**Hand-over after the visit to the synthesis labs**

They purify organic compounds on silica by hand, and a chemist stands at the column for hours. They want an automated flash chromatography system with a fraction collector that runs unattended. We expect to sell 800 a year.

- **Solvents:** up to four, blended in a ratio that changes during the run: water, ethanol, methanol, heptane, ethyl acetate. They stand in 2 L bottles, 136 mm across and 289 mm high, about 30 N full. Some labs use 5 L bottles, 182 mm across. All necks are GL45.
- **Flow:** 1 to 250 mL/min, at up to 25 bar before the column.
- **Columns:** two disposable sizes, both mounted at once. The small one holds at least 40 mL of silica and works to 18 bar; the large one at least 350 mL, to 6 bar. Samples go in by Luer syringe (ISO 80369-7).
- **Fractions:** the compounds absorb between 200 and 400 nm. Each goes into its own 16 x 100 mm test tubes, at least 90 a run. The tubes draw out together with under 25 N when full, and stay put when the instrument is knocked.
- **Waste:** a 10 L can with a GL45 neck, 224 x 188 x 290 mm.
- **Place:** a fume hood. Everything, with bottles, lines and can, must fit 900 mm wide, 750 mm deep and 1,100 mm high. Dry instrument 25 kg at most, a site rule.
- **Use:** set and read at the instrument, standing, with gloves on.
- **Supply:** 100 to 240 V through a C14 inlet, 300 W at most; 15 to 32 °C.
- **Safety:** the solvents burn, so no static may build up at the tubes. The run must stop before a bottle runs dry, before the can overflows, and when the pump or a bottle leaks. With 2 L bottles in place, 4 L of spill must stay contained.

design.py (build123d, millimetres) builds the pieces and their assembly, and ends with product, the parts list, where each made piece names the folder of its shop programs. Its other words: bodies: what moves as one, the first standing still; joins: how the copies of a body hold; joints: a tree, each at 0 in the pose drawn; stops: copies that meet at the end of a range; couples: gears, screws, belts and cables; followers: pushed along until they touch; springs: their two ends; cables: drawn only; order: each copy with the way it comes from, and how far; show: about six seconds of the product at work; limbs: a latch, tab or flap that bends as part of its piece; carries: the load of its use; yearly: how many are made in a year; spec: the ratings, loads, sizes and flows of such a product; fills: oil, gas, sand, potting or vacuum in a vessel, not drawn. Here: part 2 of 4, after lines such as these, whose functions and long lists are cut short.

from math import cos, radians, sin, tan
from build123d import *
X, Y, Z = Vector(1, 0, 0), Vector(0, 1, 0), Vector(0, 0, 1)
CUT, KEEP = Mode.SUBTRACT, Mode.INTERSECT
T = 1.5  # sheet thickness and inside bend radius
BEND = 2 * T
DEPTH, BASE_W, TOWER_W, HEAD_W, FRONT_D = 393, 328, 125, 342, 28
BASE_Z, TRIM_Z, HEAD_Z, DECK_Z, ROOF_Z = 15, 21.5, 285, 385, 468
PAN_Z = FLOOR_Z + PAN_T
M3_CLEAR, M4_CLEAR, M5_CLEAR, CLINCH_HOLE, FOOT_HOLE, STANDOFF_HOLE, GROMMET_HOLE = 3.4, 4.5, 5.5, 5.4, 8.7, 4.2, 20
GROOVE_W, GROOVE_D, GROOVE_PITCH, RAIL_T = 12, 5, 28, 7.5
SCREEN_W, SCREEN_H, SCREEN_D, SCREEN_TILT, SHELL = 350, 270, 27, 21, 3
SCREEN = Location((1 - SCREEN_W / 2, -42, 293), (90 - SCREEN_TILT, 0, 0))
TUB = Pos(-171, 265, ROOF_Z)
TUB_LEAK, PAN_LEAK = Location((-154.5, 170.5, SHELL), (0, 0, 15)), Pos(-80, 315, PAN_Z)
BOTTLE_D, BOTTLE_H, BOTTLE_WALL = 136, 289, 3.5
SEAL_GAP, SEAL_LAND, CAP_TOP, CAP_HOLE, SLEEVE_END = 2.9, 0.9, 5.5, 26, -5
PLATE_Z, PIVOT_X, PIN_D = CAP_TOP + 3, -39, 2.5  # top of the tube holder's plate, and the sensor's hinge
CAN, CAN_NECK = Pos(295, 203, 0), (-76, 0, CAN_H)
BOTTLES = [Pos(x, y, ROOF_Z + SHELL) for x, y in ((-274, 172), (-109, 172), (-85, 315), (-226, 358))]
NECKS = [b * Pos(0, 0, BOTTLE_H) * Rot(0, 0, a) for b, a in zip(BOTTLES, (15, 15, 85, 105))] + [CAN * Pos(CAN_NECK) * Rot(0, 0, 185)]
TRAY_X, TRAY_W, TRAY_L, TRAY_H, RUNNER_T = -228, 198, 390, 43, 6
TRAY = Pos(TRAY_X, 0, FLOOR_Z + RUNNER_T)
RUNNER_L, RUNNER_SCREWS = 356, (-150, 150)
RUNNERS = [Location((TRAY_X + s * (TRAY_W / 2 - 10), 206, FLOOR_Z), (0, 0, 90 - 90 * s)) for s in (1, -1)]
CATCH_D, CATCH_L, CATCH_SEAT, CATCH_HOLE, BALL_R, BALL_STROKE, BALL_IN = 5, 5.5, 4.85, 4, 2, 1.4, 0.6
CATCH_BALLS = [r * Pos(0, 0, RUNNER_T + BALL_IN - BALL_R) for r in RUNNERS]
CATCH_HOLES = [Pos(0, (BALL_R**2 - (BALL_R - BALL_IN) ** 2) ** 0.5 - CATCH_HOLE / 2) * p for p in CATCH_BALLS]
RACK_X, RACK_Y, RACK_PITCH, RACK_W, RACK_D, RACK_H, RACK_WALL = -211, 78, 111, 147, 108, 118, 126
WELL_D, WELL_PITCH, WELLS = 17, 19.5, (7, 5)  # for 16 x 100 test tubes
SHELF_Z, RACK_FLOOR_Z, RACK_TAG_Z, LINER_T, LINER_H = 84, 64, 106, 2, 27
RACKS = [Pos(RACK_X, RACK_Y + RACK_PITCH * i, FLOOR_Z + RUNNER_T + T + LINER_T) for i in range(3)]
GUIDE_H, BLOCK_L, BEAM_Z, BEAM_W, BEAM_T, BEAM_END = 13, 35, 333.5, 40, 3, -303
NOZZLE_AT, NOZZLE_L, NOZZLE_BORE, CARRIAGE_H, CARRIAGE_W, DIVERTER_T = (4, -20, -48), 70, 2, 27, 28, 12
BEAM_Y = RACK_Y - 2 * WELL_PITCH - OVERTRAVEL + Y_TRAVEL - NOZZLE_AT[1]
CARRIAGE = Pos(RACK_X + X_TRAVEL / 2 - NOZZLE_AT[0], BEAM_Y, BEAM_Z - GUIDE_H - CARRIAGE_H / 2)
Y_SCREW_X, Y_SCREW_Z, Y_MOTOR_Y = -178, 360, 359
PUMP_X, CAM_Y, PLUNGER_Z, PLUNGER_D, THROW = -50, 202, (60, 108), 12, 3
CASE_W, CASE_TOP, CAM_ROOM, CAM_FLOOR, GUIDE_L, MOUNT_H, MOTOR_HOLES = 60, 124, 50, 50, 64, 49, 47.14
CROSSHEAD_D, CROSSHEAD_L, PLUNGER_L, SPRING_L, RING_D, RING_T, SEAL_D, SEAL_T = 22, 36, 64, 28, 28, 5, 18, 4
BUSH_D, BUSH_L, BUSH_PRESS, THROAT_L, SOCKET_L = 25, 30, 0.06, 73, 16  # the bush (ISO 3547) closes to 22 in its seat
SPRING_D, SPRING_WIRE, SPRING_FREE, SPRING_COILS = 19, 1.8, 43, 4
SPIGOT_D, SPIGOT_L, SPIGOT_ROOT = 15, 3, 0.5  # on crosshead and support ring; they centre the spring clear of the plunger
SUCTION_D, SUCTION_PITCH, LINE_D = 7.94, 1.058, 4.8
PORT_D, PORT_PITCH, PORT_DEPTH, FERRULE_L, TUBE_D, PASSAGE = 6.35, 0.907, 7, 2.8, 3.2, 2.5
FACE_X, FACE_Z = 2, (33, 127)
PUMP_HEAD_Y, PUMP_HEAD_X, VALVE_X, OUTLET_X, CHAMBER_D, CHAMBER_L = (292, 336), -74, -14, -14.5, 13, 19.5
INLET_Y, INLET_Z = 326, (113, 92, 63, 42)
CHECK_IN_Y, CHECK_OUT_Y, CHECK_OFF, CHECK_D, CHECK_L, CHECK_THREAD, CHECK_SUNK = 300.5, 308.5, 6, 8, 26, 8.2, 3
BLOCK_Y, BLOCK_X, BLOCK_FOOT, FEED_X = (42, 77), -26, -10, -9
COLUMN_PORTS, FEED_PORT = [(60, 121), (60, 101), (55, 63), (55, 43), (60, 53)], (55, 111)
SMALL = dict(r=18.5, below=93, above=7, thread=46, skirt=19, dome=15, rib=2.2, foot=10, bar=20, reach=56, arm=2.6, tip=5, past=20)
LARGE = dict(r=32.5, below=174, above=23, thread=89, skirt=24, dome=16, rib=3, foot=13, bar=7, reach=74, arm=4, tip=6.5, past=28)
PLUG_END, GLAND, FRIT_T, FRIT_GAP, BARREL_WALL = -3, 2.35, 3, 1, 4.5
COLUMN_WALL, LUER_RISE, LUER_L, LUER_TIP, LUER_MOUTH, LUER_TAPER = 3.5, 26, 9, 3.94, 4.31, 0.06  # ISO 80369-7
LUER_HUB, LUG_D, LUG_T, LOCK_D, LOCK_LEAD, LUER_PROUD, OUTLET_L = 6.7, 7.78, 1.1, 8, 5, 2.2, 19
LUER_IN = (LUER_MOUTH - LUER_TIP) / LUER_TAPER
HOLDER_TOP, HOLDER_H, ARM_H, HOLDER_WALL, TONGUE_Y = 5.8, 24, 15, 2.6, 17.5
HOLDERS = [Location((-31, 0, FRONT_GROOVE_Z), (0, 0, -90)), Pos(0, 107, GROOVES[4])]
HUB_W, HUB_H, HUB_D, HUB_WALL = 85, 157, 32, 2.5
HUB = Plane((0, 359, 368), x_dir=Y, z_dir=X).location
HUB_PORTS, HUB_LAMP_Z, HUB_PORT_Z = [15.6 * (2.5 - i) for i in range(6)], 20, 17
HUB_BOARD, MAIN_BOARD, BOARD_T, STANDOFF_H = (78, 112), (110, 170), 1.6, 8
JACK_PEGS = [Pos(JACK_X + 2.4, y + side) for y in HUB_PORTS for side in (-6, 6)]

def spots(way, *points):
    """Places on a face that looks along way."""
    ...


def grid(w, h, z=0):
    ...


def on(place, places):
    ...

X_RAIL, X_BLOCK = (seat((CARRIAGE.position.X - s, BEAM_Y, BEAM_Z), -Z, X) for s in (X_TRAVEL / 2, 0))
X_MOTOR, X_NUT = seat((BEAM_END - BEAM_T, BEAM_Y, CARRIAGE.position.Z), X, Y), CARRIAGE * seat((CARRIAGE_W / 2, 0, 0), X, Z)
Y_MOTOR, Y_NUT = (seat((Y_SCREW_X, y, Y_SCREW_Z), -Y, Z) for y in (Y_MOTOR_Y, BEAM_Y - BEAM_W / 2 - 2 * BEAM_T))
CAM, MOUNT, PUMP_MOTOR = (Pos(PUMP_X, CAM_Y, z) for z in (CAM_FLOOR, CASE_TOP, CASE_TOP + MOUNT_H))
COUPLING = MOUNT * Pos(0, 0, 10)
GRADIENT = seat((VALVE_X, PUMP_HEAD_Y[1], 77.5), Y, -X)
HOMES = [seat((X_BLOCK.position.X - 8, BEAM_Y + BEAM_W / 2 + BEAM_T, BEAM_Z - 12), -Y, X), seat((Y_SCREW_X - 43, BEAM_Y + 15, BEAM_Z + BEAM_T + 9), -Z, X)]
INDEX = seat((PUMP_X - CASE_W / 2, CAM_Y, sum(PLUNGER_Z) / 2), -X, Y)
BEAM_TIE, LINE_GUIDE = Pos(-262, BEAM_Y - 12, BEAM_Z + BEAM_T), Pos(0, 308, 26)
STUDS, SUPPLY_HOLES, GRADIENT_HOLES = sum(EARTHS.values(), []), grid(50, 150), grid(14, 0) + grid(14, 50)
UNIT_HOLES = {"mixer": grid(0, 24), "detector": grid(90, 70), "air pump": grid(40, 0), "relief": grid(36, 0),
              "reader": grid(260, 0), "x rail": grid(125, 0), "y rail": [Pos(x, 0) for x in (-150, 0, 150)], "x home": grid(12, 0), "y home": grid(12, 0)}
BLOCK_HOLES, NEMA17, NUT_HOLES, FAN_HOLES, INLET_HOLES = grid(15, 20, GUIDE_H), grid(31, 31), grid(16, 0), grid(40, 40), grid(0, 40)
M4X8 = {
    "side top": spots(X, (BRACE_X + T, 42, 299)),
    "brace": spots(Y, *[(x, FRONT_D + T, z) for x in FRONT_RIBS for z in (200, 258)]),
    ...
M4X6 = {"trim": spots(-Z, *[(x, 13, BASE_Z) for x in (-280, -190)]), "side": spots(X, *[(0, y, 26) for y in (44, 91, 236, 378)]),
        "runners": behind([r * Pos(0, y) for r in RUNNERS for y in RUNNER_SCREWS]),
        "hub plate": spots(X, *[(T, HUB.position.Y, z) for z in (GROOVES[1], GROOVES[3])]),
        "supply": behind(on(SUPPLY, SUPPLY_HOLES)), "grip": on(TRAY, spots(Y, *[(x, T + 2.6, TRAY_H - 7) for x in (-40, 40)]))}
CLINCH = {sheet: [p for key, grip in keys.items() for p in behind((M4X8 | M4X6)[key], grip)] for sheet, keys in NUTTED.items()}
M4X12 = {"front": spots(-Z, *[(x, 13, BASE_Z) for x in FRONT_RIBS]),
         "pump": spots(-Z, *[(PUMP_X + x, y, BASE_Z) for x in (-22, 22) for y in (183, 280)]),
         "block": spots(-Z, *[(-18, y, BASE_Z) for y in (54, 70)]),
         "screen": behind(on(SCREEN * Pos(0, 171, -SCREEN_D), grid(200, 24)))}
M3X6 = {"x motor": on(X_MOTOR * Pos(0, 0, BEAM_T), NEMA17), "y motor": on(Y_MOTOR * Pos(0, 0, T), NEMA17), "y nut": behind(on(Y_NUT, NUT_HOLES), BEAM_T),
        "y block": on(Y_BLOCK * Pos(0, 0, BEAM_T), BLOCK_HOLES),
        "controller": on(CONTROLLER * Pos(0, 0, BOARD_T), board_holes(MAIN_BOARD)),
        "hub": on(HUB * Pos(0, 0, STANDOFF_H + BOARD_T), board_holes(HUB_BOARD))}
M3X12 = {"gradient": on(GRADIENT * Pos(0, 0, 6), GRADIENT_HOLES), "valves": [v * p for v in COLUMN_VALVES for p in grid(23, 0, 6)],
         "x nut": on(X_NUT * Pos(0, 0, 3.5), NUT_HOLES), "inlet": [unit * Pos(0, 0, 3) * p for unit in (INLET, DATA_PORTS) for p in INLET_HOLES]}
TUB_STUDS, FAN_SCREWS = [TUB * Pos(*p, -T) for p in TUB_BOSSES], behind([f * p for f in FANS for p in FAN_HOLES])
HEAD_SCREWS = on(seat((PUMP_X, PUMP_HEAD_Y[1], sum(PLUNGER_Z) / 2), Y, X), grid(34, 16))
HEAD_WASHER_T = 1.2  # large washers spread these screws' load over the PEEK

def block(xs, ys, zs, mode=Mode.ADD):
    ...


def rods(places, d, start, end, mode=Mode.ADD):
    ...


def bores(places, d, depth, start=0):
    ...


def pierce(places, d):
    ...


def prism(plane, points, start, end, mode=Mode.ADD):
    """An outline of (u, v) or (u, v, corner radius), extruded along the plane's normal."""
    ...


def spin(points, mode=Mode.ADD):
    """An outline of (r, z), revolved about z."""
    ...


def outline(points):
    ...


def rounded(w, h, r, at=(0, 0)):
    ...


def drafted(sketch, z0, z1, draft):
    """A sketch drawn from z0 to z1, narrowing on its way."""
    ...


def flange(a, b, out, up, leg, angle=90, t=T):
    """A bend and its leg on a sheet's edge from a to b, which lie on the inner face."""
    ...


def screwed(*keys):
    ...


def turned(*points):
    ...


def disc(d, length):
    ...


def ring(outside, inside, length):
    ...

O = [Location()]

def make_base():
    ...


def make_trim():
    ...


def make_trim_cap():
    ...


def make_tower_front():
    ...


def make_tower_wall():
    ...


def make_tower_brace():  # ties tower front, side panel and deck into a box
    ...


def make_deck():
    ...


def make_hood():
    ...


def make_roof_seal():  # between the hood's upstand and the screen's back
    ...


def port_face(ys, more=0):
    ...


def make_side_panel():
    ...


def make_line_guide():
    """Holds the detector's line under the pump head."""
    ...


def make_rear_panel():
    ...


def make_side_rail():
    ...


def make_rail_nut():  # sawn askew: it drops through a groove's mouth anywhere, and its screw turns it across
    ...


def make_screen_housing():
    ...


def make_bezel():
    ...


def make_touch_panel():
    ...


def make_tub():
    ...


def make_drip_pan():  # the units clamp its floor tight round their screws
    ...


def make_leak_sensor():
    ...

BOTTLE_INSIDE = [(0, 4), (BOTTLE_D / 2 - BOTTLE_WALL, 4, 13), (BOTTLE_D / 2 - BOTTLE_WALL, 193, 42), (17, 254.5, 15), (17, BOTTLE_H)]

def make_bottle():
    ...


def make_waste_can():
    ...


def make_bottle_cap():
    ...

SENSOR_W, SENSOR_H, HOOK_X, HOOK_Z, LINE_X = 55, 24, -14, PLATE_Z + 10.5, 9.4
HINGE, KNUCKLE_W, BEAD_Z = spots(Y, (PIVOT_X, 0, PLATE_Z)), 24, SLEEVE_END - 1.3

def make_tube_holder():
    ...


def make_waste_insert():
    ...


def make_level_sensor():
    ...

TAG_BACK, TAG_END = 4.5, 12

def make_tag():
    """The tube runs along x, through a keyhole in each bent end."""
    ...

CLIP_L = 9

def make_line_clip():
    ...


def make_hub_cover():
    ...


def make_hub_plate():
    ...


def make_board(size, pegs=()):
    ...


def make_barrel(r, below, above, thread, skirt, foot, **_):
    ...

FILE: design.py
def luer_lugs(top):
    with BuildPart() as lugs:
        with BuildSketch(Plane.XY.offset(top)):
            Circle(LUG_D / 2)
            Rectangle(3.3, LUG_D + 1, mode=KEEP)
            Circle(3, mode=CUT)
        extrude(amount=-LUG_T)
    return lugs.part


def make_column_cap(r, thread, skirt, dome, rib, **_):
    w, outer, top, bore = COLUMN_WALL, thread / 2, skirt + LUER_RISE, r - BARREL_WALL
    with BuildPart() as fin:
        add(drafted(rounded(outer, rib, 0, (outer / 2 + 2.8, 0)), skirt - 0.5, skirt + dome + 1, 1))
        with BuildSketch(Plane.XZ), Locations((0, skirt - 0.5)):
            Ellipse(outer + 1.5, dome + 0.5)
        extrude(amount=2, both=True, mode=KEEP)
    with BuildPart() as part:
        spin([(outer, 0), (outer + w + 0.2, 0), (outer + w, skirt, 1), (4.15, skirt), (3.95, top - 6), (LUER_HUB / 2, top - 6),
              (LUER_HUB / 2 - 0.06, top), (LUER_MOUTH / 2, top), ((LUER_MOUTH - LUER_TAPER * 8) / 2, top - 8), (1.4, top - 8), (1.7, skirt - w),
              # a plug carries the O-ring in the barrel's bore and holds the upper frit down
              (bore - 3.9, skirt - w), (bore - 3.65, PLUG_END), (bore - GLAND - 0.05, PLUG_END), (bore - GLAND, 1.5), (bore - 0.2, 1.5), (bore, skirt - w),
              (outer, skirt - w, 1)])
        add(luer_lugs(top))
        lobe = drafted(rounded(3, 6, 1.4, (outer + w - 0.4, 0)), 0, skirt - 1.5, 0.6)
        with PolarLocations(0, 12):
            add([fin.part, lobe])
    return part.part


def distributor_profile(r, skirt, **_):
    """It fills the cap's plug, and spreads the flow over the upper frit."""
    edge, top, recess = r - BARREL_WALL - 3.85, skirt - COLUMN_WALL - 0.05, PLUG_END + 0.6
    return [(edge - 0.25, top), (edge, PLUG_END), (edge - 1.65, PLUG_END), (edge - 1.65, recess), (PASSAGE / 2, recess), (PASSAGE / 2, top)]


def make_distributor(**sizes):
    return turned(*distributor_profile(**sizes))


WHEEL_SLOT = [(-2.4, HOLDER_TOP), (-2.2, -2.2, 2), (2.2, -2.2, 2), (2.4, HOLDER_TOP)]


def make_column_holder(r, reach, arm, tip, past, **_):
    w, low = HOLDER_WALL, HOLDER_TOP - HOLDER_H
    tip_x, tip_y = reach + (r + tip) * sin(radians(past)), (r + tip) * cos(radians(past))
    half, body = tip_y + tip - 0.3, reach - 0.75 * r
    with BuildSketch() as plan:
        add(rounded(body, 2 * half, 0, (body / 2, 0)))
        with Locations((reach, 0)):
            Circle(r, mode=CUT)
        for s in (-1, 1):
            add(rounded(tip_x, arm, 0, (tip_x / 2, s * (half - arm / 2))))  # sprung arm
            add(outline([(tip_x - 8, s * (half - 2)), (tip_x - 0.84 * tip, s * (tip_y - tip / 2)), (tip_x, s * (half - 2))][::s]))
            with Locations((tip_x, s * tip_y)):
                Circle(tip)
            with Locations(*[(x, s * (half - 2.8)) for x in (6, 15, 24)]):
                Circle(4)  # grip ridges
    with BuildSketch() as pockets:
        for s in (-1, 1):
            add(outline([(x, s * y) for x, y in ((w, 9.1), (13.7, 14 + w), (body - w, 14 + w), (body - w, half - (arm + w) / 2), (w, half - (arm + w) / 2))][::s]))
        with Locations((reach, 0)):
            Circle(r + w, mode=CUT)
    with BuildSketch() as wheel_room:
        add(outline([(w, 6), (w, -6), (14.5, -14), (body, -14), (body, 14), (14.5, 14)]))
        with Locations((reach, 0)):
            Circle(r + w, mode=CUT)
    with BuildPart() as part:
        add(drafted(plan.sketch, HOLDER_TOP, low, 0.6))
        for s in (-1, 1):
            add(drafted(rounded(GROOVE_D, 3, 0, (0.5 - GROOVE_D / 2, TONGUE_Y * s)), HOLDER_TOP, -HOLDER_TOP, 0.6))  # tongue in the groove
        add(drafted(pockets.sketch, low, HOLDER_TOP - w, 0.6), mode=CUT)
        add(drafted(wheel_room.sketch, low, HOLDER_TOP, 0.6), mode=CUT)
        with Locations(*[(tip_x, s * tip_y, HOLDER_TOP - ARM_H / 2) for s in (-1, 1)]):
            Cone(tip - 2.4, tip - 2.6, ARM_H, mode=CUT)
        prism(Plane.XZ, [(body - 8, low), (body + 1, HOLDER_TOP - ARM_H), (120, HOLDER_TOP - ARM_H), (120, low)], -60, 60, CUT)
        prism(Plane.YZ, WHEEL_SLOT, -1, w + 1, CUT)
    return part.part


WHEEL_PROFILE = [(0, -7.4), (1.5, -7.4), (2, -6.9), (2, 0), (5, 0), (5, 13), (12.5, 13), (13, 13.5), (13, 21), (0, 21)]


def make_thumbwheel():
    return turned(*WHEEL_PROFILE)


def make_luer_inlet():
    """Male Luer to 1/4-28; the origin is the mouth of the column."""
    root = (LUER_MOUTH + LUER_TAPER * 3) / 2
    return turned((1.1, -LUER_IN), (LUER_TIP / 2, -LUER_IN), (root, 3), (3, 3), (3, 6), (4.8, 6), (4.8, 15), (PORT_D / 2, 15), (PORT_D / 2, 8), (1.1, 8))


def make_luer_collar():
    r, start = LOCK_D / 2, -LUG_T / 2 - LOCK_LEAD / 2
    section = Plane.XZ * outline([(r - 0.5, start - 0.1), (r + 0.3, start - 0.2), (r + 0.3, start + 0.3), (r - 0.5, start + 0.3)])
    ridge = sweep(section, Helix(LOCK_LEAD, 0.9 * LOCK_LEAD, r, (0, 0, start)), is_frenet=True)
    with BuildPart() as part:
        spin([(r, -4), (5.5, -4), (5.5, 6), (3, 6), (3, 3), (r, 3)])
        with PolarLocations(0, 2):
            add(ridge)
    return part.part


def make_luer_outlet():
    """Female Luer lock to 1/4-28; the origin is its mouth."""
    floor = OUTLET_L - PORT_DEPTH
    with BuildPart() as part:
        spin([(LUER_MOUTH / 2, 0), (LUER_HUB / 2, 0), (LUER_HUB / 2, 5.5), (4.8, 7), (4.8, OUTLET_L), (PORT_D / 2, OUTLET_L),
              (PORT_D / 2, floor), (1.1, floor), (1.1, 7.6), ((LUER_MOUTH - LUER_TAPER * 7.6) / 2, 7.6)])
        add(luer_lugs(LUG_T))
    return part.part


def make_tube_nut(head, length, port=PORT_D, bore=TUBE_D):
    with BuildPart() as part:
        rods(O, port - 1.25, -PORT_DEPTH, 0)  # ferrule
        rods(O, port, FERRULE_L - PORT_DEPTH, length - 9)
        rods(O, head, length - 9, length)
        chamfer(part.edges().sort_by(Axis.Z)[-1], 0.8)
        rods(O, bore, -PORT_DEPTH, length, CUT)
    return part.part


# ---- Tray and racks: static runs off through the liner, the tray and the runners to the earthed base
LIP_Z = RUNNER_T + TRAY_H - 2.6  # a lip over the tray's wall keeps it level when it is drawn out
RUNNER_SECTION = [(-7, 0), (13.3, 0), (13.3, LIP_Z + 3), (5.5, LIP_Z + 3), (5.5, LIP_Z), (10.3, LIP_Z), (10.3, RUNNER_T), (-7, RUNNER_T)]


def make_runner():
    with BuildPart() as part:
        prism(Plane.XZ, RUNNER_SECTION, -RUNNER_L / 2, RUNNER_L / 2)
        rods([Pos(0, y) for y in RUNNER_SCREWS], 5, 0, RUNNER_T, CUT)
        rods(O, CATCH_SEAT, 0, RUNNER_T, CUT)
    return part.part


def make_ball_catch():  # its sleeve stands on the base, and the rolled mouth keeps the sprung ball in
    bore, mouth = BALL_R + 0.05, (BALL_R**2 - (BALL_R - BALL_STROKE) ** 2) ** 0.5
    return turned((0, 0), (CATCH_D / 2, 0, 0.5), (CATCH_D / 2, CATCH_L, 0.3), (mouth, CATCH_L), (bore, CATCH_L - 0.3), (bore, 0.5), (0, 0.5))


def make_tray():
    x, y1, lead_in = TRAY_W / 2 - BEND, TRAY_L - BEND, 1.5
    with BuildPart() as part:
        block((-x, x), (BEND, y1), (0, T))
        for s in (-1, 1):
            flange((s * x, BEND + 2, T), (s * x, y1 - 0.5, T), s * X, Z, TRAY_H - BEND - 3)
        chamfer(part.edges().filter_by(Axis.X).group_by(Axis.Z)[-1].group_by(Axis.Y)[-1], lead_in)  # leads under the runners' lips
        flange((0.5 - x, BEND, T), (x - 0.5, BEND, T), -Y, Z, TRAY_H - BEND)
        flange((0.5 - x, y1, T), (x - 0.5, y1, T), Y, Z, TRAY_H - BEND - 3 - lead_in)
        pierce(on(TRAY.inverse(), CLINCH["Tray"]), CLINCH_HOLE)
        pierce(on(TRAY.inverse(), CATCH_HOLES), CATCH_HOLE)
    return part.part


GRIP_W = TRAY_W + 6.6
GRIP_SECTION = [(T + 0.13, 29), (T + 2.7, 29), (T + 2.5, TRAY_H + 3, 2), (-11, TRAY_H + 3, 14), (-22, 31), (-19.6, 29.3), (-9.5, TRAY_H, 11), (T, TRAY_H)]


def grip_shell():
    half = GRIP_W / 2
    with BuildPart() as part:
        prism(Plane.YZ, GRIP_SECTION, -half, half)
        add(drafted(outline([(-half, 6), (-half, -9), (-76, -9, 6), (-62, -23, 8), (62, -23, 8), (76, -9, 6), (half, -9), (half, 6)]), TRAY_H + 3, 0, 0.6), mode=KEEP)
        for s in (-1, 1):
            for z, front, thick in ((2, -2, 2.3), (TRAY_H + 0.5, -7, 3.2)):  # cheeks
                with BuildSketch(Plane.XY.offset(z)):
                    add(rounded(thick, thick - front, 0, (s * (half - 1.7), (thick + front) / 2)))
            loft()
    return part.part


def make_tray_grip():
    with BuildPart() as part:
        add(grip_shell())
        bores(on(TRAY.inverse(), M4X6["grip"]), M4_CLEAR, 3, -1)
    return part.part


def make_tray_liner():  # a tight trough, whose slopes and fins lead the racks to their places
    middle, half, end = RACK_X - TRAY_X, RACK_WALL / 2 + 0.5, RACK_D / 2 - T - 0.5
    side = [(half, LINER_T), (half + 0.1, 5), (half + 12, 17), (half + 60, 20), (half + 60, 40)]
    trough = outline([(middle - x, z) for x, z in side[::-1]] + [(middle + x, z) for x, z in side])
    with BuildPart() as fin:
        add(drafted(rounded(1.6, RACK_D, 0), 1, 16, 0.6))
        prism(Plane.YZ, [(-end, 1), (end, 1), (end - 0.1, 5), (end - 9, 15), (9 - end, 15), (0.1 - end, 5)], -2, 2, KEEP)
    walls = ((0, offset(trough, LINER_T), Mode.ADD), (LINER_T, trough, CUT))
    with BuildPart() as part:
        for inset, section, mode in walls:
            with BuildPart(mode=mode) as body:
                add(drafted(rounded(TRAY_W - BEND - 0.5 - 2 * inset, TRAY_L - BEND - 0.5 - 2 * inset, 5 - inset, (0, TRAY_L / 2)), LINER_H, inset, 1))
                fillet(body.edges().group_by(Axis.Z)[0], 3 - inset)
                extrude(Plane.XZ * section, TRAY_L, dir=Y, mode=KEEP)
        with Locations(*[TRAY.inverse() * p * Pos(x, 0, -T - LINER_T) for p in RACKS for x in (-40, 40)]):
            add(fin.part)
    return part.part


def wells(d, z):
    with BuildSketch(Plane.XY.offset(z)) as holes, GridLocations(WELL_PITCH, WELL_PITCH, *WELLS):
        Circle(d / 2)
    extrude(holes.sketch, -T, mode=CUT)


def make_rack():
    x, y, wall, under = RACK_W / 2, RACK_D / 2 - BEND, RACK_WALL / 2, RACK_H - T
    with BuildPart() as part:
        prism(Plane.XY, [(-x, -y, 8), (x - BEND, -y, 6), (x - BEND, y, 6), (-x, y, 8), (-x, 36),
                         (-x - 22, 32, 8), (-x - 22, -32, 8), (-x, -36)], under, RACK_H)
        for s in (-1, 1):
            flange((-wall, s * y, under), (wall, s * y, under), s * Y, -Z, RACK_H - BEND)
        flange((x - BEND, -24, under), (x - BEND, 24, under), X, -Z, 18)  # turns the transponder to the reader
        wells(WELL_D, RACK_H)
        extrude(Pos(0, 0, under) * rounded(11, 46, 5, (-x - 10, 0)), T, mode=CUT)  # finger hole
        with BuildSketch(Plane.XZ):
            with Locations(*[(0, z) for z in (31, 43, 55, 67, 78, 107)]):
                Rectangle(91, 3.5)
                with GridLocations(91, 0, 2, 1):
                    Circle(3)
            with Locations((0, 93)):
                RectangleRounded(97, 16, 2)
        extrude(amount=RACK_D, both=True, mode=CUT)
    return part.part


def make_rack_shelf(hole):
    x, y = RACK_W / 2 - 2, RACK_D / 2 - T - BEND
    with BuildPart() as part:
        extrude(rounded(2 * x, 2 * y, 6), -T)
        for s in (-1, 1):
            flange((-RACK_WALL / 2, s * y, -T), (RACK_WALL / 2, s * y, -T), s * Y, -Z, 10)
        wells(hole, 0)
    return part.part


TEST_TUBE_D, TEST_TUBE_L, TEST_TUBE_WALL, TUBE_SEAT_D = 16, 100, 1, 8


def make_test_tube():
    with BuildPart() as part:
        for r, mode in ((TEST_TUBE_D / 2, Mode.ADD), (TEST_TUBE_D / 2 - TEST_TUBE_WALL, CUT)):
            with BuildSketch(Plane.XZ):
                with BuildLine():
                    tip = CenterArc((0, TEST_TUBE_D / 2), r, -90, 90)
                    Polyline(tip @ 1, (r, TEST_TUBE_L), (0, TEST_TUBE_L), tip @ 0)
                make_face()
            revolve(axis=Axis.Z, mode=mode)
    return part.part


# ---- Collector
def make_beam():
    x0, x1, y0, y1, top = BEAM_END + BEAM_T, -TOWER_W - GUIDE_H - 2 * BEAM_T, BEAM_Y - BEAM_W / 2, BEAM_Y + BEAM_W / 2, BEAM_Z + BEAM_T
    with BuildPart() as part:
        block((x0, x1), (y0, y1), (BEAM_Z, top))
        flange((x1, y0, top), (x1, y1, top), X, Z, 35, t=BEAM_T)
        flange((x0, y0, BEAM_Z), (x0, y1, BEAM_Z), -X, -Z, 45, t=BEAM_T)
        flange((Y_SCREW_X - 13, y0, top), (Y_SCREW_X + 13, y0, top), -Y, Z, 34, t=BEAM_T)
        flange((x0 + 4, y1, BEAM_Z), (x1 - 3, y1, BEAM_Z), Y, -Z, 16, t=BEAM_T)
        pierce(M3X6["x motor"] + M3X6["y nut"] + M3X6["y block"], M3_CLEAR)
        pierce(screwed("x rail", "x home"), M4_CLEAR)
        pierce([X_MOTOR], 22.4)
        pierce([Y_NUT], 9)
        pierce([BEAM_TIE], 4.8)
    return part.part


def make_motor_bracket():
    x0, x1, y, top, low = Y_SCREW_X - 34, Y_SCREW_X + 34, Y_MOTOR_Y - T, DECK_Z - BEND, Y_SCREW_Z - 19.5
    x, z = HOMES[1].position.X, HOMES[1].position.Z + BEND
    with BuildPart() as part:
        prism(Plane.XZ, [(x1, low), (x1, top), (x0, top), (x0, z + 13), (x - 14, z + 13), (x - 14, z), (x + 18, z), (x + 18, low)], -Y_MOTOR_Y, -y)
        flange((x - 14, Y_MOTOR_Y, z), (x + 14, Y_MOTOR_Y, z), -Z, Y, 24)  # carries the home switch
        flange((x0, y, DECK_Z - BEND), (x1, y, DECK_Z - BEND), Z, -Y, 17)
        pierce(M3X6["y motor"], M3_CLEAR)
        pierce(M4X8["y home"], M4_CLEAR)
        pierce(CLINCH["Motor bracket"], CLINCH_HOLE)
        pierce([Y_MOTOR], 22.4)
    return part.part


CARRIAGE_SCREWS = on(X_BLOCK * Pos(0, 0, CARRIAGE_H), BLOCK_HOLES)
# The diverter valve rides on the carriage, so that only the nozzle lies after it
DIVERTER_SCREWS = spots(-Y, *[(0, -CARRIAGE_W / 2 - DIVERTER_T, z) for z in (-8, 8)])
DIVERTER_PORTS = spots(-X, *[(-12, NOZZLE_AT[1], z) for z in (-29, -40)]) + spots(-Z, NOZZLE_AT)  # inlet, waste, nozzle


def make_carriage():
    with BuildPart() as part:
        Box(CARRIAGE_W, CARRIAGE_W, CARRIAGE_H)
        rods(spots(X, (0, 0, 0)), 10.5, -15, 15, CUT)
        bores(on(CARRIAGE.inverse(), CARRIAGE_SCREWS), M3_CLEAR, CARRIAGE_H)
        bores(on(CARRIAGE.inverse(), M3X12["x nut"]), 3, 16)
        bores(DIVERTER_SCREWS, 3, DIVERTER_T + 10.5)
    return part.part


def make_diverter_valve():
    x, y, z = NOZZLE_AT
    with BuildPart() as part:
        block((-12, 12), (y - DIVERTER_T / 2, y + DIVERTER_T / 2), (z, 13))
        bores(DIVERTER_PORTS, PORT_D, PORT_DEPTH)
        bores(DIVERTER_PORTS, NOZZLE_BORE, 20)
        bores(DIVERTER_SCREWS, M3_CLEAR, DIVERTER_T)
    return part.part


def make_nozzle():
    return ring(TUBE_D, NOZZLE_BORE, NOZZLE_L)


def make_earth_clip():
    with BuildPart() as part:
        add(ring(TUBE_D + 1.2, TUBE_D - 0.04, 6))
        block((0, 3), (-1, 1), (0, 6), CUT)
        block((-8, -1.8), (-0.4, 0.4), (0.6, 5.4))
    return part.part


def make_cable_tie():
    with BuildPart() as part:
        spin([(0, -BEAM_T - 2.2), (1.8, -BEAM_T - 2.2), (2.85, -BEAM_T), (2.35, -BEAM_T), (2.35, 0), (5, 0), (5, 2), (0, 2)])
        block((-1.1, 1.1), (-4, 4), (-6, 0), CUT)
        for d, mode in ((9, Mode.ADD), (6, CUT)):
            rods(spots(Y, (0, 0, 5.5)), d, -2.4, 2.4, mode)
    return part.part


def make_guide_rail(travel, holes):
    half = (travel + BLOCK_L) / 2
    with BuildPart() as part:
        block((-half - 4, half + 4), (-6, 6), (0, 8))
        for s in (-1, 1):
            block((s * half, s * (half + 4)), (-4, 4), (8, 12))  # end stops
        rods(holes, 4, 0, 8, CUT)
    return part.part


def make_guide_block():
    with BuildPart() as part:
        block((-BLOCK_L / 2, BLOCK_L / 2), (-13.5, 13.5), (3, GUIDE_H))
        block((-BLOCK_L, BLOCK_L), (-6.02, 6.02), (0, 8.02), CUT)
        bores(BLOCK_HOLES, 3, 3.5)
    return part.part


def make_axis_motor():
    with BuildPart() as part:
        block((-21, 21), (-21, 21), (-28, 0))  # NEMA 17
        chamfer(part.edges().filter_by(Axis.Z), 4)
        rods(O, 22, 0, 2)
        bores(NEMA17, 3, 5)
        rods(O, 8.04, -20, 2, CUT)
    return part.part


def make_lead_screw(length):
    return turned((0, -20), (4, -20), (4, length), (0, length))


def make_lead_nut(hub, hole):
    with BuildPart() as part:
        rods(O, 22, 0, 3.5)
        rods(O, 10.2, 0, hub)
        rods(O, 8, -15, 15, CUT)
        pierce(NUT_HOLES, hole)
    return part.part


PLUNGER_SEATS = spots(Y, *[(PUMP_X, PUMP_HEAD_Y[0], z) for z in PLUNGER_Z])
CHECKS_IN = spots(X, *[(FACE_X, CHECK_IN_Y, z - CHECK_OFF) for z in PLUNGER_Z])
CHECKS_OUT = spots(X, *[(FACE_X - CHECK_SUNK, CHECK_OUT_Y, z + CHECK_OFF) for z in PLUNGER_Z])
SOLVENT_PORTS = spots(X, *[(FACE_X, INLET_Y, z) for z in INLET_Z])
PUMP_OUTLETS = spots(-Y, *[(OUTLET_X, PUMP_HEAD_Y[0], z + CHECK_OFF) for z in PLUNGER_Z])
TO_GRADIENT, FROM_GRADIENT = (spots(Y, *[(VALVE_X, PUMP_HEAD_Y[1], z) for z in zs]) for zs in (INLET_Z, [z - CHECK_OFF for z in PLUNGER_Z]))
BLOCK_PORTS = spots(X, *[(FACE_X, y, z) for y, z in COLUMN_PORTS])
BLOCK_FEED = spots(Y, (FEED_X, BLOCK_Y[1], FEED_PORT[1]))
MOTOR_SCREWS = on(PUMP_MOTOR, grid(MOTOR_HOLES, MOTOR_HOLES, 5))
ECCENTRICS = [Pos(s * THROW, 0, z - 6 - CAM_FLOOR) for s, z in zip((1, -1), PLUNGER_Z)]
JOURNAL_Z = (-8, CASE_TOP - 3 - CAM_FLOOR)
BEARING_SEAT = 26.01  # H7, for bearing 6000: the outer rings slide in, and the upper one floats
DOWELS = spots(Y, (PUMP_X - 18, PUMP_HEAD_Y[0], 42), (PUMP_X + 18, PUMP_HEAD_Y[0], 118))  # centre the head's seals on the plungers
DOWEL_FITS = (3.98, 4.02)  # tight in the housing, sliding in the head
WEEPS = spots(-X, *[(PUMP_X - CASE_W / 2, 268, z - 11) for z in PLUNGER_Z])  # what passes a seal runs out here, into the drip pan
CLAMP_SCREWS = [(8.5, z) for z in (5, 25)]  # (y, z) on the coupling
KEY_HOLES = spots(X, *[(CASE_W / 2, y, z + COUPLING.position.Z - CASE_TOP) for y, z in CLAMP_SCREWS])

def make_pump_housing():
    with BuildPart() as part:
        block((PUMP_X - CASE_W / 2, PUMP_X + CASE_W / 2), (CAM_Y - CASE_W / 2, PUMP_HEAD_Y[0]), (PAN_Z, CASE_TOP))
        bores([MOUNT], CAM_ROOM, CASE_TOP - CAM_FLOOR)
        bores([CAM], BEARING_SEAT, 8)
        bores([CAM], 22, CAM_FLOOR)
        bores(PLUNGER_SEATS, BUSH_D, GUIDE_L)
        bores(PLUNGER_SEATS, CROSSHEAD_D + 1, THROAT_L)
        bores(DOWELS, DOWEL_FITS[0], 8)
        bores(WEEPS, 5, CASE_W / 2)
        bores([INDEX], 8, 10)
        bores(PLUNGER_SEATS, RING_D, RING_T)
        bores(MOTOR_SCREWS, 5, 70)
        bores(HEAD_SCREWS, 5, 60)
        bores(M4X12["pump"], 4, 17)
    return part.part


MOUNT_BORE = [(BEARING_SEAT / 2, -3), (BEARING_SEAT / 2, 5.3), (11, 5.3), (11, 8), (19.1, 8), (19.1, MOUNT_H)]


def make_motor_mount():
    with BuildPart() as part:
        block((-CASE_W / 2, CASE_W / 2), (-CASE_W / 2, CASE_W / 2), (0, MOUNT_H))
        rods(O, CAM_ROOM - 0.04, -3, 0)
        spin([(0, -3), *MOUNT_BORE, (0, MOUNT_H)], CUT)
        rods(grid(MOTOR_HOLES, MOTOR_HOLES), M5_CLEAR, 0, MOUNT_H, CUT)
        bores(KEY_HOLES, 8, CASE_W / 2)  # reach the coupling's screws
    return part.part


CAMSHAFT_END, CAMSHAFT_FLAT, JOURNAL_D, ECCENTRIC_D = 96, 85, 10.01, 20.01  # m5, for bearings 6000 and 6004
INDEX_Z, INDEX_FLAT = INDEX.position.Z - CAM_FLOOR, 10  # a flat tells the cam's angle, by which the gradient valve is timed


def make_camshaft():
    low, high = (e.position.Z for e in ECCENTRICS)
    with BuildPart() as part:
        rods(O, JOURNAL_D, JOURNAL_Z[0], CAMSHAFT_END)
        chamfer(part.edges().filter_by(GeomType.CIRCLE), 0.5)
        rods(O, 13, 0, JOURNAL_Z[1])
        rods(O, 28, low + 12, high)
        rods(ECCENTRICS, ECCENTRIC_D, 0, 12)
        rims = part.edges().filter_by(GeomType.CIRCLE).filter_by(lambda e: abs(e.radius - ECCENTRIC_D / 2) < 0.01).sort_by(Axis.Z)
        chamfer([rims[0], rims[-1]], 0.4)
        block((INDEX_FLAT, 15), (-14, 14), (INDEX_Z - 6, INDEX_Z + 6), CUT)
        block((4.5, 6), (-5, 5), (CAMSHAFT_FLAT, CAMSHAFT_END), CUT)
    return part.part


def make_coupling():
    with BuildPart() as part:
        add(ring(25, 10, 30))
        block((4.5, 6), (-4, 4), (1, 30))
        for zs in ((0, 10), (20, 30)):
            block((-0.5, 0.5), (0, 13), zs, CUT)
        bores(spots(X, *[(12.5, y, z) for y, z in CLAMP_SCREWS]), 5.5, 7)
    return part.part


CROSSHEAD_R, SOCKET_R = (CROSSHEAD_D - 0.05) / 2, PLUNGER_D / 2 + 0.015
CROSSHEAD_PROFILE = [(0, 0), (CROSSHEAD_R - 0.6, 0), (CROSSHEAD_R, 0.6), (CROSSHEAD_R, CROSSHEAD_L - 0.6), (CROSSHEAD_R - 0.6, CROSSHEAD_L),
                     (SPIGOT_D / 2, CROSSHEAD_L, SPIGOT_ROOT), (SPIGOT_D / 2, CROSSHEAD_L + SPIGOT_L), (SOCKET_R, CROSSHEAD_L + SPIGOT_L),
                     (SOCKET_R, CROSSHEAD_L - SOCKET_L), (0, CROSSHEAD_L - SOCKET_L)]
RING_R, RING_BORE = (RING_D - 0.06) / 2, PLUNGER_D + 0.1
RING_PROFILE = [(RING_BORE / 2, -SPIGOT_L), (SPIGOT_D / 2, -SPIGOT_L), (SPIGOT_D / 2, 0), (RING_R, 0), (RING_R, RING_T), (RING_BORE / 2, RING_T)]
PLUNGER_PROFILE = [(0, 0), *[(PLUNGER_D / 2 - less, z) for less, z in ((0.5, 0), (0, 0.5), (0, PLUNGER_L - 2), (0.7, PLUNGER_L))], (0, PLUNGER_L)]


def make_crosshead():
    return turned(*CROSSHEAD_PROFILE)


def make_plunger():
    return turned(*PLUNGER_PROFILE)


def make_support_ring():
    return turned(*RING_PROFILE)


def make_pump_head():
    rear = PUMP_HEAD_Y[1]
    with BuildPart() as part:
        extrude(Pos(FACE_X, 0) * port_face(PUMP_HEAD_Y), PUMP_HEAD_X - FACE_X)
        rods(PLUNGER_SEATS, SEAL_D, 0, SEAL_T, CUT)
        with Locations(*[p * Pos(0, 0, 0.5) for p in PLUNGER_SEATS]):
            Cone(SEAL_D / 2 + 1, SEAL_D / 2, 1, mode=CUT)  # lead-in for the seals
        rods(PLUNGER_SEATS, CHAMBER_D, 0, CHAMBER_L, CUT)
        rods(DOWELS, DOWEL_FITS[1], 0, 8, CUT)
        bores(SOLVENT_PORTS, SUCTION_D, PORT_DEPTH)
        bores(PUMP_OUTLETS, PORT_D, PORT_DEPTH)
        bores(SOLVENT_PORTS, PASSAGE, FACE_X - VALVE_X + 2)
        bores(PUMP_OUTLETS, PASSAGE, CHECK_OUT_Y - PUMP_HEAD_Y[0])
        bores(TO_GRADIENT, 3, rear - INLET_Y + 2)
        bores(FROM_GRADIENT, 3, rear - CHECK_IN_Y)
        bores(CHECKS_IN + CHECKS_OUT, 10, CHECK_THREAD, -CHECK_SUNK)
        bores(CHECKS_IN + CHECKS_OUT, CHECK_D, CHECK_L)
        bores(CHECKS_IN, 5, FACE_X - PUMP_X)
        bores(CHECKS_OUT, 5, FACE_X - CHECK_SUNK - PUMP_X)
        bores(HEAD_SCREWS, M5_CLEAR, 50)
        bores(M3X12["gradient"], 3, 16)
    return part.part


def make_port_block():
    with BuildPart() as part:
        extrude(Pos(FACE_X, 0) * port_face(BLOCK_Y), BLOCK_X - FACE_X)
        block((BLOCK_X, BLOCK_FOOT), BLOCK_Y, (PAN_Z, FACE_Z[0] + 5))  # foot
        bores(BLOCK_PORTS + BLOCK_FEED, PORT_D, PORT_DEPTH)
        bores(BLOCK_PORTS, PASSAGE, FACE_X - BLOCK_X)
        bores(BLOCK_FEED, PASSAGE, BLOCK_Y[1] - FEED_PORT[0] + 2)
        bores(spots(-X, (BLOCK_X, *FEED_PORT)), 3, FEED_X - BLOCK_X + 2)
        bores(M3X12["valves"], 3, 15)
        bores(M4X12["block"], 4, 17)
    return part.part


def make_check_valve():
    with BuildPart() as part:
        spin([(0, 0), (5, 0), (5, -6.4), (3.85, -6.4), (3.85, -12), (2.3, -12), (2.3, -18), (3.85, -18), (3.85, -CHECK_L), (0, -CHECK_L)])
        rods([Pos(0, 0, z) for z in (-10, -21)], CHECK_D, -0.7, 0.7)  # its O-rings, on both sides of the cross passage
        rods(O, PASSAGE, -CHECK_L, -13, CUT)
        rods(spots(X, (0, 0, -15)), 2.2, -5, 5, CUT)
        with BuildSketch():
            RegularPolygon(4, 3)
            RegularPolygon(4, 3, rotation=60)
        extrude(amount=-3, mode=CUT)
    return part.part


def make_pump_motor():
    with BuildPart() as part:
        block((-28.5, 28.5), (-28.5, 28.5), (0, 130))  # NEMA 23, with its driver on the back
        with Locations(*grid(50, 50, 70)):
            Box(14, 14, 130, mode=CUT)
        rods(O, 38.1, -1.6, 0)
        pierce(grid(MOTOR_HOLES, MOTOR_HOLES), 5.2)
        rods(O, 10.04, -2, 30, CUT)
    return part.part


def make_pump_rotor():
    with BuildPart() as part:
        rods(O, 10, -21, 30)
        block((4.5, 6), (-5, 5), (-21, -5), CUT)
    return part.part


def make_gradient_valve():
    middle = GRADIENT.position.Z
    inlets = [Pos(0, z - middle) for z in INLET_Z]
    with BuildPart() as part:
        block((-11, 11), (-46, 46), (0, 6))
        rods(inlets, 18, 6, 40)
        rods(inlets + [Pos(0, z - CHECK_OFF - middle) for z in PLUNGER_Z], 3, 0, 3, CUT)
        block((-1.6, 1.6), (-38, 38), (2, 4.5), CUT)
        rods(GRADIENT_HOLES, M3_CLEAR, 0, 6, CUT)
    return part.part


def make_column_valve():
    with BuildPart() as part:
        block((-15.5, 15.5), (-15, 15), (0, 6))
        block((-8, 8), (-14, 14), (6, 46))
        rods([Pos(2.5, 10), Pos(2.5, -10), Pos(-2.5, 0)], PASSAGE, 0, 3, CUT)
        block((-4, 4), (-12, 12), (2, 4.5), CUT)
        rods(grid(23, 0), M3_CLEAR, 0, 6, CUT)
    return part.part


def make_unit(size, holes, nipples=()):
    """A bought unit with tapped holes in its underside, and any tube nipples on its top."""
    w, d, h = size
    with BuildPart() as part:
        extrude(rounded(w, d, 3), h)
        rods(holes, 4, 0, 7.5, CUT)
        if nipples:
            rods([Pos(p) for p in nipples], 8, h, h + 8)
            rods([Pos(p) for p in nipples], TUBE_D, h - 4, h + 8, CUT)
    return part.part


def make_fan():
    with BuildPart() as part:
        extrude(rounded(50, 50, 4), 15)
        rods(O, 47, 0, 15, CUT)
        rods(O, 24, 0, 14)
        block((-24, 24), (-2, 2), (0, 2))
        rods(FAN_HOLES, M3_CLEAR, 0, 15, CUT)
    return part.part


def make_mains_inlet():
    with BuildPart() as part:
        extrude(rounded(56, 50, 5), 3)
        block((-23.5, 23.5), (-13.7, 13.7), (-24, 0))
        block((-21, 3), (-8.5, 8.5), (-14, 3), CUT)  # IEC C14
        block((11, 21), (-8, 8), (3, 6))
        pierce(INLET_HOLES, 3.2)
    return part.part


def make_data_ports():
    with BuildPart() as part:
        extrude(rounded(46, 50, 5), 3)
        block((-19, 19), (-13.7, 13.7), (-24, 0))
        block((-15, -3.2), (-5, 5), (-11, 3), CUT)  # RJ45
        for y in (-8, 0, 8):
            block((2.5, 15), (y - 2.6, y + 2.6), (-6, 3), CUT)  # USB A
        pierce(INLET_HOLES, 3.2)
    return part.part


def make_mains_plug():
    with BuildPart() as part:
        block((-12.02, 12.02), (-8.5, 8.5), (-14, 3))  # IEC C13
        add(drafted(rounded(30, 22, 4), 3, 35, 6))
        spin([(0, 35), (6, 35), (4.5, 55), (0, 55)])  # strain relief
    return part.part


# ---- Standard parts
def make_screw(d, length, head, height, pan=True):
    with BuildPart() as part:
        spin([(0, -length), (d / 2, -length), (d / 2, 0), (head / 2, 0), (head / 2, height, height * (0.55 if pan else 0.1)), (0, height)])
        with BuildSketch(Plane.XY.offset(height)):
            if pan:
                Rectangle(d, d / 4)
                Rectangle(d / 4, d)
            else:
                RegularPolygon(0.4 * d, 6, major_radius=False)
        extrude(amount=-height / 2, mode=CUT)
    return part.part


def make_clinch_nut(d, shank, body, height):
    return turned((d / 2, -0.9), (shank / 2, -0.9), (shank / 2, 0), (body / 2, 0), (body / 2, height), (d / 2, height))


def make_nut(d, flats, height):
    with BuildPart() as part:
        with BuildSketch():
            RegularPolygon(flats / 2, 6, major_radius=False)
            Circle(d / 2, mode=CUT)
        extrude(amount=height)
    return part.part


def make_bearing_ring(seat, race):
    return turned((seat / 2, 0), (race / 2, 0), (race / 2, 3.5), (race / 2 - 0.4, 3.5), (race / 2 - 0.4, 4.5), (race / 2, 4.5), (race / 2, 8), (seat / 2, 8))


def make_grommet():
    r = GROMMET_HOLE / 2
    return turned((7, -2), (r + 1.5, -2), (r + 1.5, 0), (r, 0), (r, T), (r + 1.5, T), (r + 1.5, T + 2), (7, T + 2))


def make_foot():
    return turned((0, -BASE_Z), (10, -BASE_Z, 1), (10, -5, 1), (5.5, -5), (5.5, 0), (3, 0), (3, 6), (0, 6))


# ---- Places of what hangs on the outside
SIZES = (SMALL, LARGE)
BARRELS = [Pos((h * Pos(c["reach"], 0, HOLDER_TOP + 0.1)).position) for h, c in zip(HOLDERS, SIZES)]
CAPS = [b * Pos(0, 0, c["above"]) for b, c in zip(BARRELS, SIZES)]
LUER_TOPS = [p * Pos(0, 0, c["skirt"] + LUER_RISE) for p, c in zip(CAPS, SIZES)]
LUER_ENDS = [b * Location((0, 0, LUER_IN - c["below"] - LUER_PROUD), (180, 0, 0)) for b, c in zip(BARRELS, SIZES)]
FRITS = [[b * Pos(0, 0, z) for z in (COLUMN_WALL + FRIT_GAP + c["foot"] - c["below"], c["above"] + PLUG_END - FRIT_T)] for b, c in zip(BARRELS, SIZES)]
TUBE_NUTS = [p * Pos(0, 0, 15) for p in LUER_TOPS] + [p * Pos(0, 0, OUTLET_L) for p in LUER_ENDS] + BLOCK_PORTS[:4] + BLOCK_FEED + PUMP_OUTLETS + on(CARRIAGE, DIVERTER_PORTS)
FILTERS = [n * Pos(LINE_X, 0, BOTTLE_INSIDE[0][1] - BOTTLE_H) for n in NECKS[:4]]
TUBE_SINK = TEST_TUBE_D / 2 - ((TEST_TUBE_D / 2) ** 2 - (TUBE_SEAT_D / 2) ** 2) ** 0.5
TEST_TUBES = [RACKS[2] * Pos(WELL_PITCH * i, WELL_PITCH, RACK_FLOOR_Z - TUBE_SINK) for i in range(-3, 4)]
NOZZLE = CARRIAGE * Pos(NOZZLE_AT) * Pos(0, 0, PORT_DEPTH - NOZZLE_L)
EARTH_CLIP = NOZZLE * Pos(0, 0, 38)
RAIL_NUTS = HOLDERS + [Pos(p.position - X * T) for p in M4X6["hub plate"]]

# Each solvent line and its sensor's lead run side by side from the tag down behind the tub
RUNS = [[(-147, 220, 832), (-48, 250, 795), (-35, 350, 748), (-5, 400, 695), (-9, 450, 626), (-18, 462, 554), (5, 465, 461), (52, 465, 388)],
        [(-56, 240, 843), (-14, 330, 846), (8, 400, 808), (9, 450, 714), (-10, 462, 650), (-20, 472, 554), (0, 474, 461), (45, 474, 388)],
        [(41, 450, 800), (41, 470, 737), (48, 480, 693), (35, 480, 668), (-8, 478, 610), (-22, 482, 554), (4, 484, 461), (58, 486, 384)],
        [(8, 460, 755), (23, 475, 706), (-14, 486, 672), (-26, 490, 640), (-28, 492, 600), (-24, 493, 554), (12, 496, 461), (80, 496, 374)]]
ARCHES = [[(-245, 180, 812), (-195, 198, 830)], [(-88, 190, 812)], [(-78, 350, 826), (-25, 390, 846), (22, 425, 826)], [(-222, 392, 822), (-120, 430, 842), (-25, 452, 800)]]
LOOPS = [[(-325, 160, 796), (-248, 170, 828), (-190, 190, 855)], [(-152, 150, 796), (-82, 158, 817), (-69, 200, 861)],
         [(-80, 250, 794), (-45, 310, 803), (20, 415, 822)], [(-190, 290, 790), (-130, 380, 792), (-45, 420, 804)]]
CHANNEL_IN = [[(-33, -60, 249), (-5, -56, 210), (8, -44, 184), (18, 10, 151), (42, 52, 128)], [(84, 118, 580), (58, 160, 530), (50, 168, 440), (52, 158, 255), (99, 140, 185), (122, 120, 129), (95, 82, 98)]]
CHANNEL_OUT = [[(-15, -54, 8), (46, -20, 7), (100, 28, 4), (117, 60, 32), (85, 60, 56)], [(59, 100, 201), (8, 66, 166), (57, 65, 143), (91, 65, 107), (62, 58, 64)]]


def along(run, i):
    """A place on a run, with x along it and z toward the front."""
    way = (Vector(run[min(i + 1, len(run) - 1)]) - Vector(run[max(i - 1, 0)])).normalized()
    front = Vector(1, -1.4, 0)
    return Plane(run[i], x_dir=way, z_dir=front - way * front.dot(way)).location


def threaded(run, held, through, aside=0):
    """The points of a run, which is straight through the tag or clip at those held."""
    return [(along(run, i) * Pos(x, aside)).position for i in range(len(run)) for x in (through if i in held else [0])]


IN_TAG, IN_CLIP = (-TAG_END, T - TAG_END, TAG_END - T, TAG_END), (-CLIP_L / 2, CLIP_L / 2)
TAGS, CLIPPED = [along(run, 0) for run in RUNS], [(1, 3, 5, 6, 7), (1, 3, 5, 7), (3, 5, 7), (3, 5, 7)]
CLIPS = [along(run, i) * Rot(0, 90, 90) * Pos(2.9, 0) for run, held in zip(RUNS, CLIPPED) for i in held]

if __name__ == "__main__":
    m4x6, m4x8, m4x12 = (make_screw(4, length, 8, 3.1) for length in (6, 8, 12))
    m3x6, m3x12, m3x20, m3x25, m3x30 = (make_screw(3, length, 5.6, 2.4) for length in (6, 12, 20, 25, 30))
    m5x55, m5x65 = (make_screw(5, length, 8.5, 5, False) for length in (55, 65))
    tapping, clinch, foot_nut = make_screw(2.9, 6.5, 5.5, 2.4), make_clinch_nut(4, CLINCH_HOLE, 7.9, 2), make_clinch_nut(6, FOOT_HOLE, 11, 4)
    leak_sensor, hinge_pin, dowel = make_leak_sensor(), disc(PIN_D, 32), disc(4, 12)
    foot, standoff, grommet, runner, rail_nut, wheel = make_foot(), ring(STANDOFF_HOLE, 3, STANDOFF_H), make_grommet(), make_runner(), make_rail_nut(), make_thumbwheel()
    bottle, cap, holder, sensor, tag, clip = make_bottle(), make_bottle_cap(), make_tube_holder(), make_level_sensor(), make_tag(), make_line_clip()
    cap_seal, inlet_filter = Torus(19.5, 1.75), turned((0, 0), (7, 0), (7, 25), (3.5, 25), (3.5, 32), (LINE_D / 2, 32), (LINE_D / 2, 4), (0, 4))
    rack, shelf, rack_floor, test_tube = make_rack(), make_rack_shelf(WELL_D), make_rack_shelf(TUBE_SEAT_D), make_test_tube()
    luer_in, collar, luer_out, tube_nut = make_luer_inlet(), make_luer_collar(), make_luer_outlet(), make_tube_nut(9.4, 17)
    suction_nut, insert, rack_tag, fan = make_tube_nut(8.6, 14, SUCTION_D, LINE_D), ring(5, 4, -5), disc(10, 2), make_fan()
    stud, toothed_washer, earth_nut, lock_nut = disc(4, 12), ring(8, 4.3, 0.5), make_nut(4, 7, 3.2), make_nut(3, 5.5, 4)
    # the frits are 0.3 wider than the bore, so that no silica passes their rim; they are drawn as pressed in
    small_frit, large_frit = (disc(2 * (c["r"] - BARREL_WALL) + 0.08, FRIT_T) for c in SIZES)
    small_seal, large_seal = (Torus(c["r"] - BARREL_WALL - GLAND / 2, 1.5) for c in SIZES)
    plunger, support, spring = make_plunger(), make_support_ring(), ring(SPRING_D, SPRING_D - 2 * SPRING_WIRE, SPRING_L)
    crosshead, bush = make_crosshead(), ring(BUSH_D + BUSH_PRESS, CROSSHEAD_D + BUSH_PRESS, BUSH_L)
    head_washer, ball_catch, catch_ball = ring(15, 5.3, HEAD_WASHER_T), make_ball_catch(), Sphere(BALL_R)
    seal, check, valve = ring(SEAL_D, PLUNGER_D, SEAL_T), make_check_valve(), make_column_valve()
    inner, outer, roller = make_bearing_ring(10, 15.1), make_bearing_ring(26, 15.14), ring(42, 20, 12)
    guide_block, axis_motor, home_sensor = make_guide_block(), make_axis_motor(), make_unit((24, 10, 8), UNIT_HOLES["x home"])
    assembly = Compound(children=[
        Location() * make_base(),  # Base-1
        Location() * make_trim(),  # Trim-1
        Location() * make_trim_cap(),  # Trim cap-1
        Location() * make_tower_front(),  # Tower front-1
        Location() * make_tower_wall(),  # Tower wall-1
        Location() * make_tower_brace(),  # Tower brace-1
        Location() * make_drip_pan(),  # Drip pan-1
        Location() * make_deck(),  # Deck-1
        Location() * make_hood(),  # Hood-1
        Location() * make_side_panel(),  # Side panel-1
        LINE_GUIDE * make_line_guide(),  # Line guide-1
        Location() * make_rear_panel(),  # Rear panel-1
        Location() * make_side_rail(),  # Side rail-1
        SCREEN * make_screen_housing(),  # Screen housing-1
        SCREEN * make_touch_panel(),  # Touch panel-1
        SCREEN * Pos(0, SCREEN_H / 2, -T) * make_bezel(),  # Bezel-1
        SCREEN * make_roof_seal(),  # Roof seal-1
        *[p * stud for p in TUB_STUDS],  # Tub stud
        TUB * make_tub(),  # Tub-1
        *[p * leak_sensor for p in (TUB * TUB_LEAK, PAN_LEAK)],  # Leak sensor
        *[p * bottle for p in BOTTLES],  # Bottle
        CAN * make_waste_can(),  # Waste can-1
        *[p * cap for p in NECKS],  # Bottle cap
        *[p * Pos(0, 0, SEAL_GAP / 2) * cap_seal for p in NECKS],  # Cap seal
        *[p * holder for p in NECKS],  # Tube holder
        *[p * sensor for p in NECKS],  # Level sensor
        *[p * HINGE[0] * Pos(0, 0, -16) * hinge_pin for p in NECKS],  # Hinge pin
        NECKS[4] * Pos(LINE_X, 0, PLATE_Z) * make_waste_insert(),  # Waste insert-1
        *[p * inlet_filter for p in FILTERS],  # Inlet filter
        *[p * tag for p in TAGS],  # Solvent tag
        along(CHANNEL_IN[0], 2) * tag,  # Inlet tag-1
        along(CHANNEL_OUT[0], 1) * tag,  # Outlet tag-1
        *[p * clip for p in CLIPS],  # Line clip
        HUB * make_hub_plate(),  # Hub plate-1
        HUB * make_hub_cover(),  # Hub cover-1
        HUB * Pos(0, 0, STANDOFF_H) * make_board(HUB_BOARD, JACK_PEGS),  # Hub board-1
        HUB * spots(X, (-HUB_W / 2, 0, HUB_LAMP_Z))[0] * turned((0, 0), (1.52, 0, 0.5), (1.52, 8), (0, 8)),  # Light pipe-1
        *[p * rail_nut for p in RAIL_NUTS],  # Rail nut
        *[p * spots(X, (HOLDER_WALL + 0.18, 0, 0))[0] * wheel for p in HOLDERS],  # Thumbwheel
        HOLDERS[0] * make_column_holder(**SMALL),  # Small holder-1
        HOLDERS[1] * make_column_holder(**LARGE),  # Large holder-1
        BARRELS[0] * make_barrel(**SMALL),  # Small barrel-1
        BARRELS[1] * make_barrel(**LARGE),  # Large barrel-1
        CAPS[0] * make_column_cap(**SMALL),  # Small column cap-1
        CAPS[1] * make_column_cap(**LARGE),  # Large column cap-1
        CAPS[0] * make_distributor(**SMALL),  # Small distributor-1
        CAPS[1] * make_distributor(**LARGE),  # Large distributor-1
        CAPS[0] * small_seal,  # Small column seal-1
        CAPS[1] * large_seal,  # Large column seal-1
        *[p * small_frit for p in FRITS[0]],  # Small frit
        *[p * large_frit for p in FRITS[1]],  # Large frit
        *[p * collar for p in LUER_TOPS],  # Luer collar
        *[p * luer_in for p in LUER_TOPS],  # Luer inlet
        *[p * Rot(180, 0, 0) * collar for p in LUER_ENDS],  # Lock ring
        *[p * luer_out for p in LUER_ENDS],  # Luer outlet
        *[p * tube_nut for p in TUBE_NUTS],  # Tube nut
        *[p * suction_nut for p in SOLVENT_PORTS],  # Suction nut
        BLOCK_PORTS[4] * make_tube_nut(7.6, 14),  # Short nut-1
        *[p * runner for p in RUNNERS],  # Runner
        *[p * Pos(0, 0, -T) * insert for p in M4X6["runners"]],  # Insert
        *[p * ball_catch for p in RUNNERS],  # Ball catch
        *[p * catch_ball for p in CATCH_BALLS],  # Catch ball
        TRAY * make_tray(),  # Tray-1
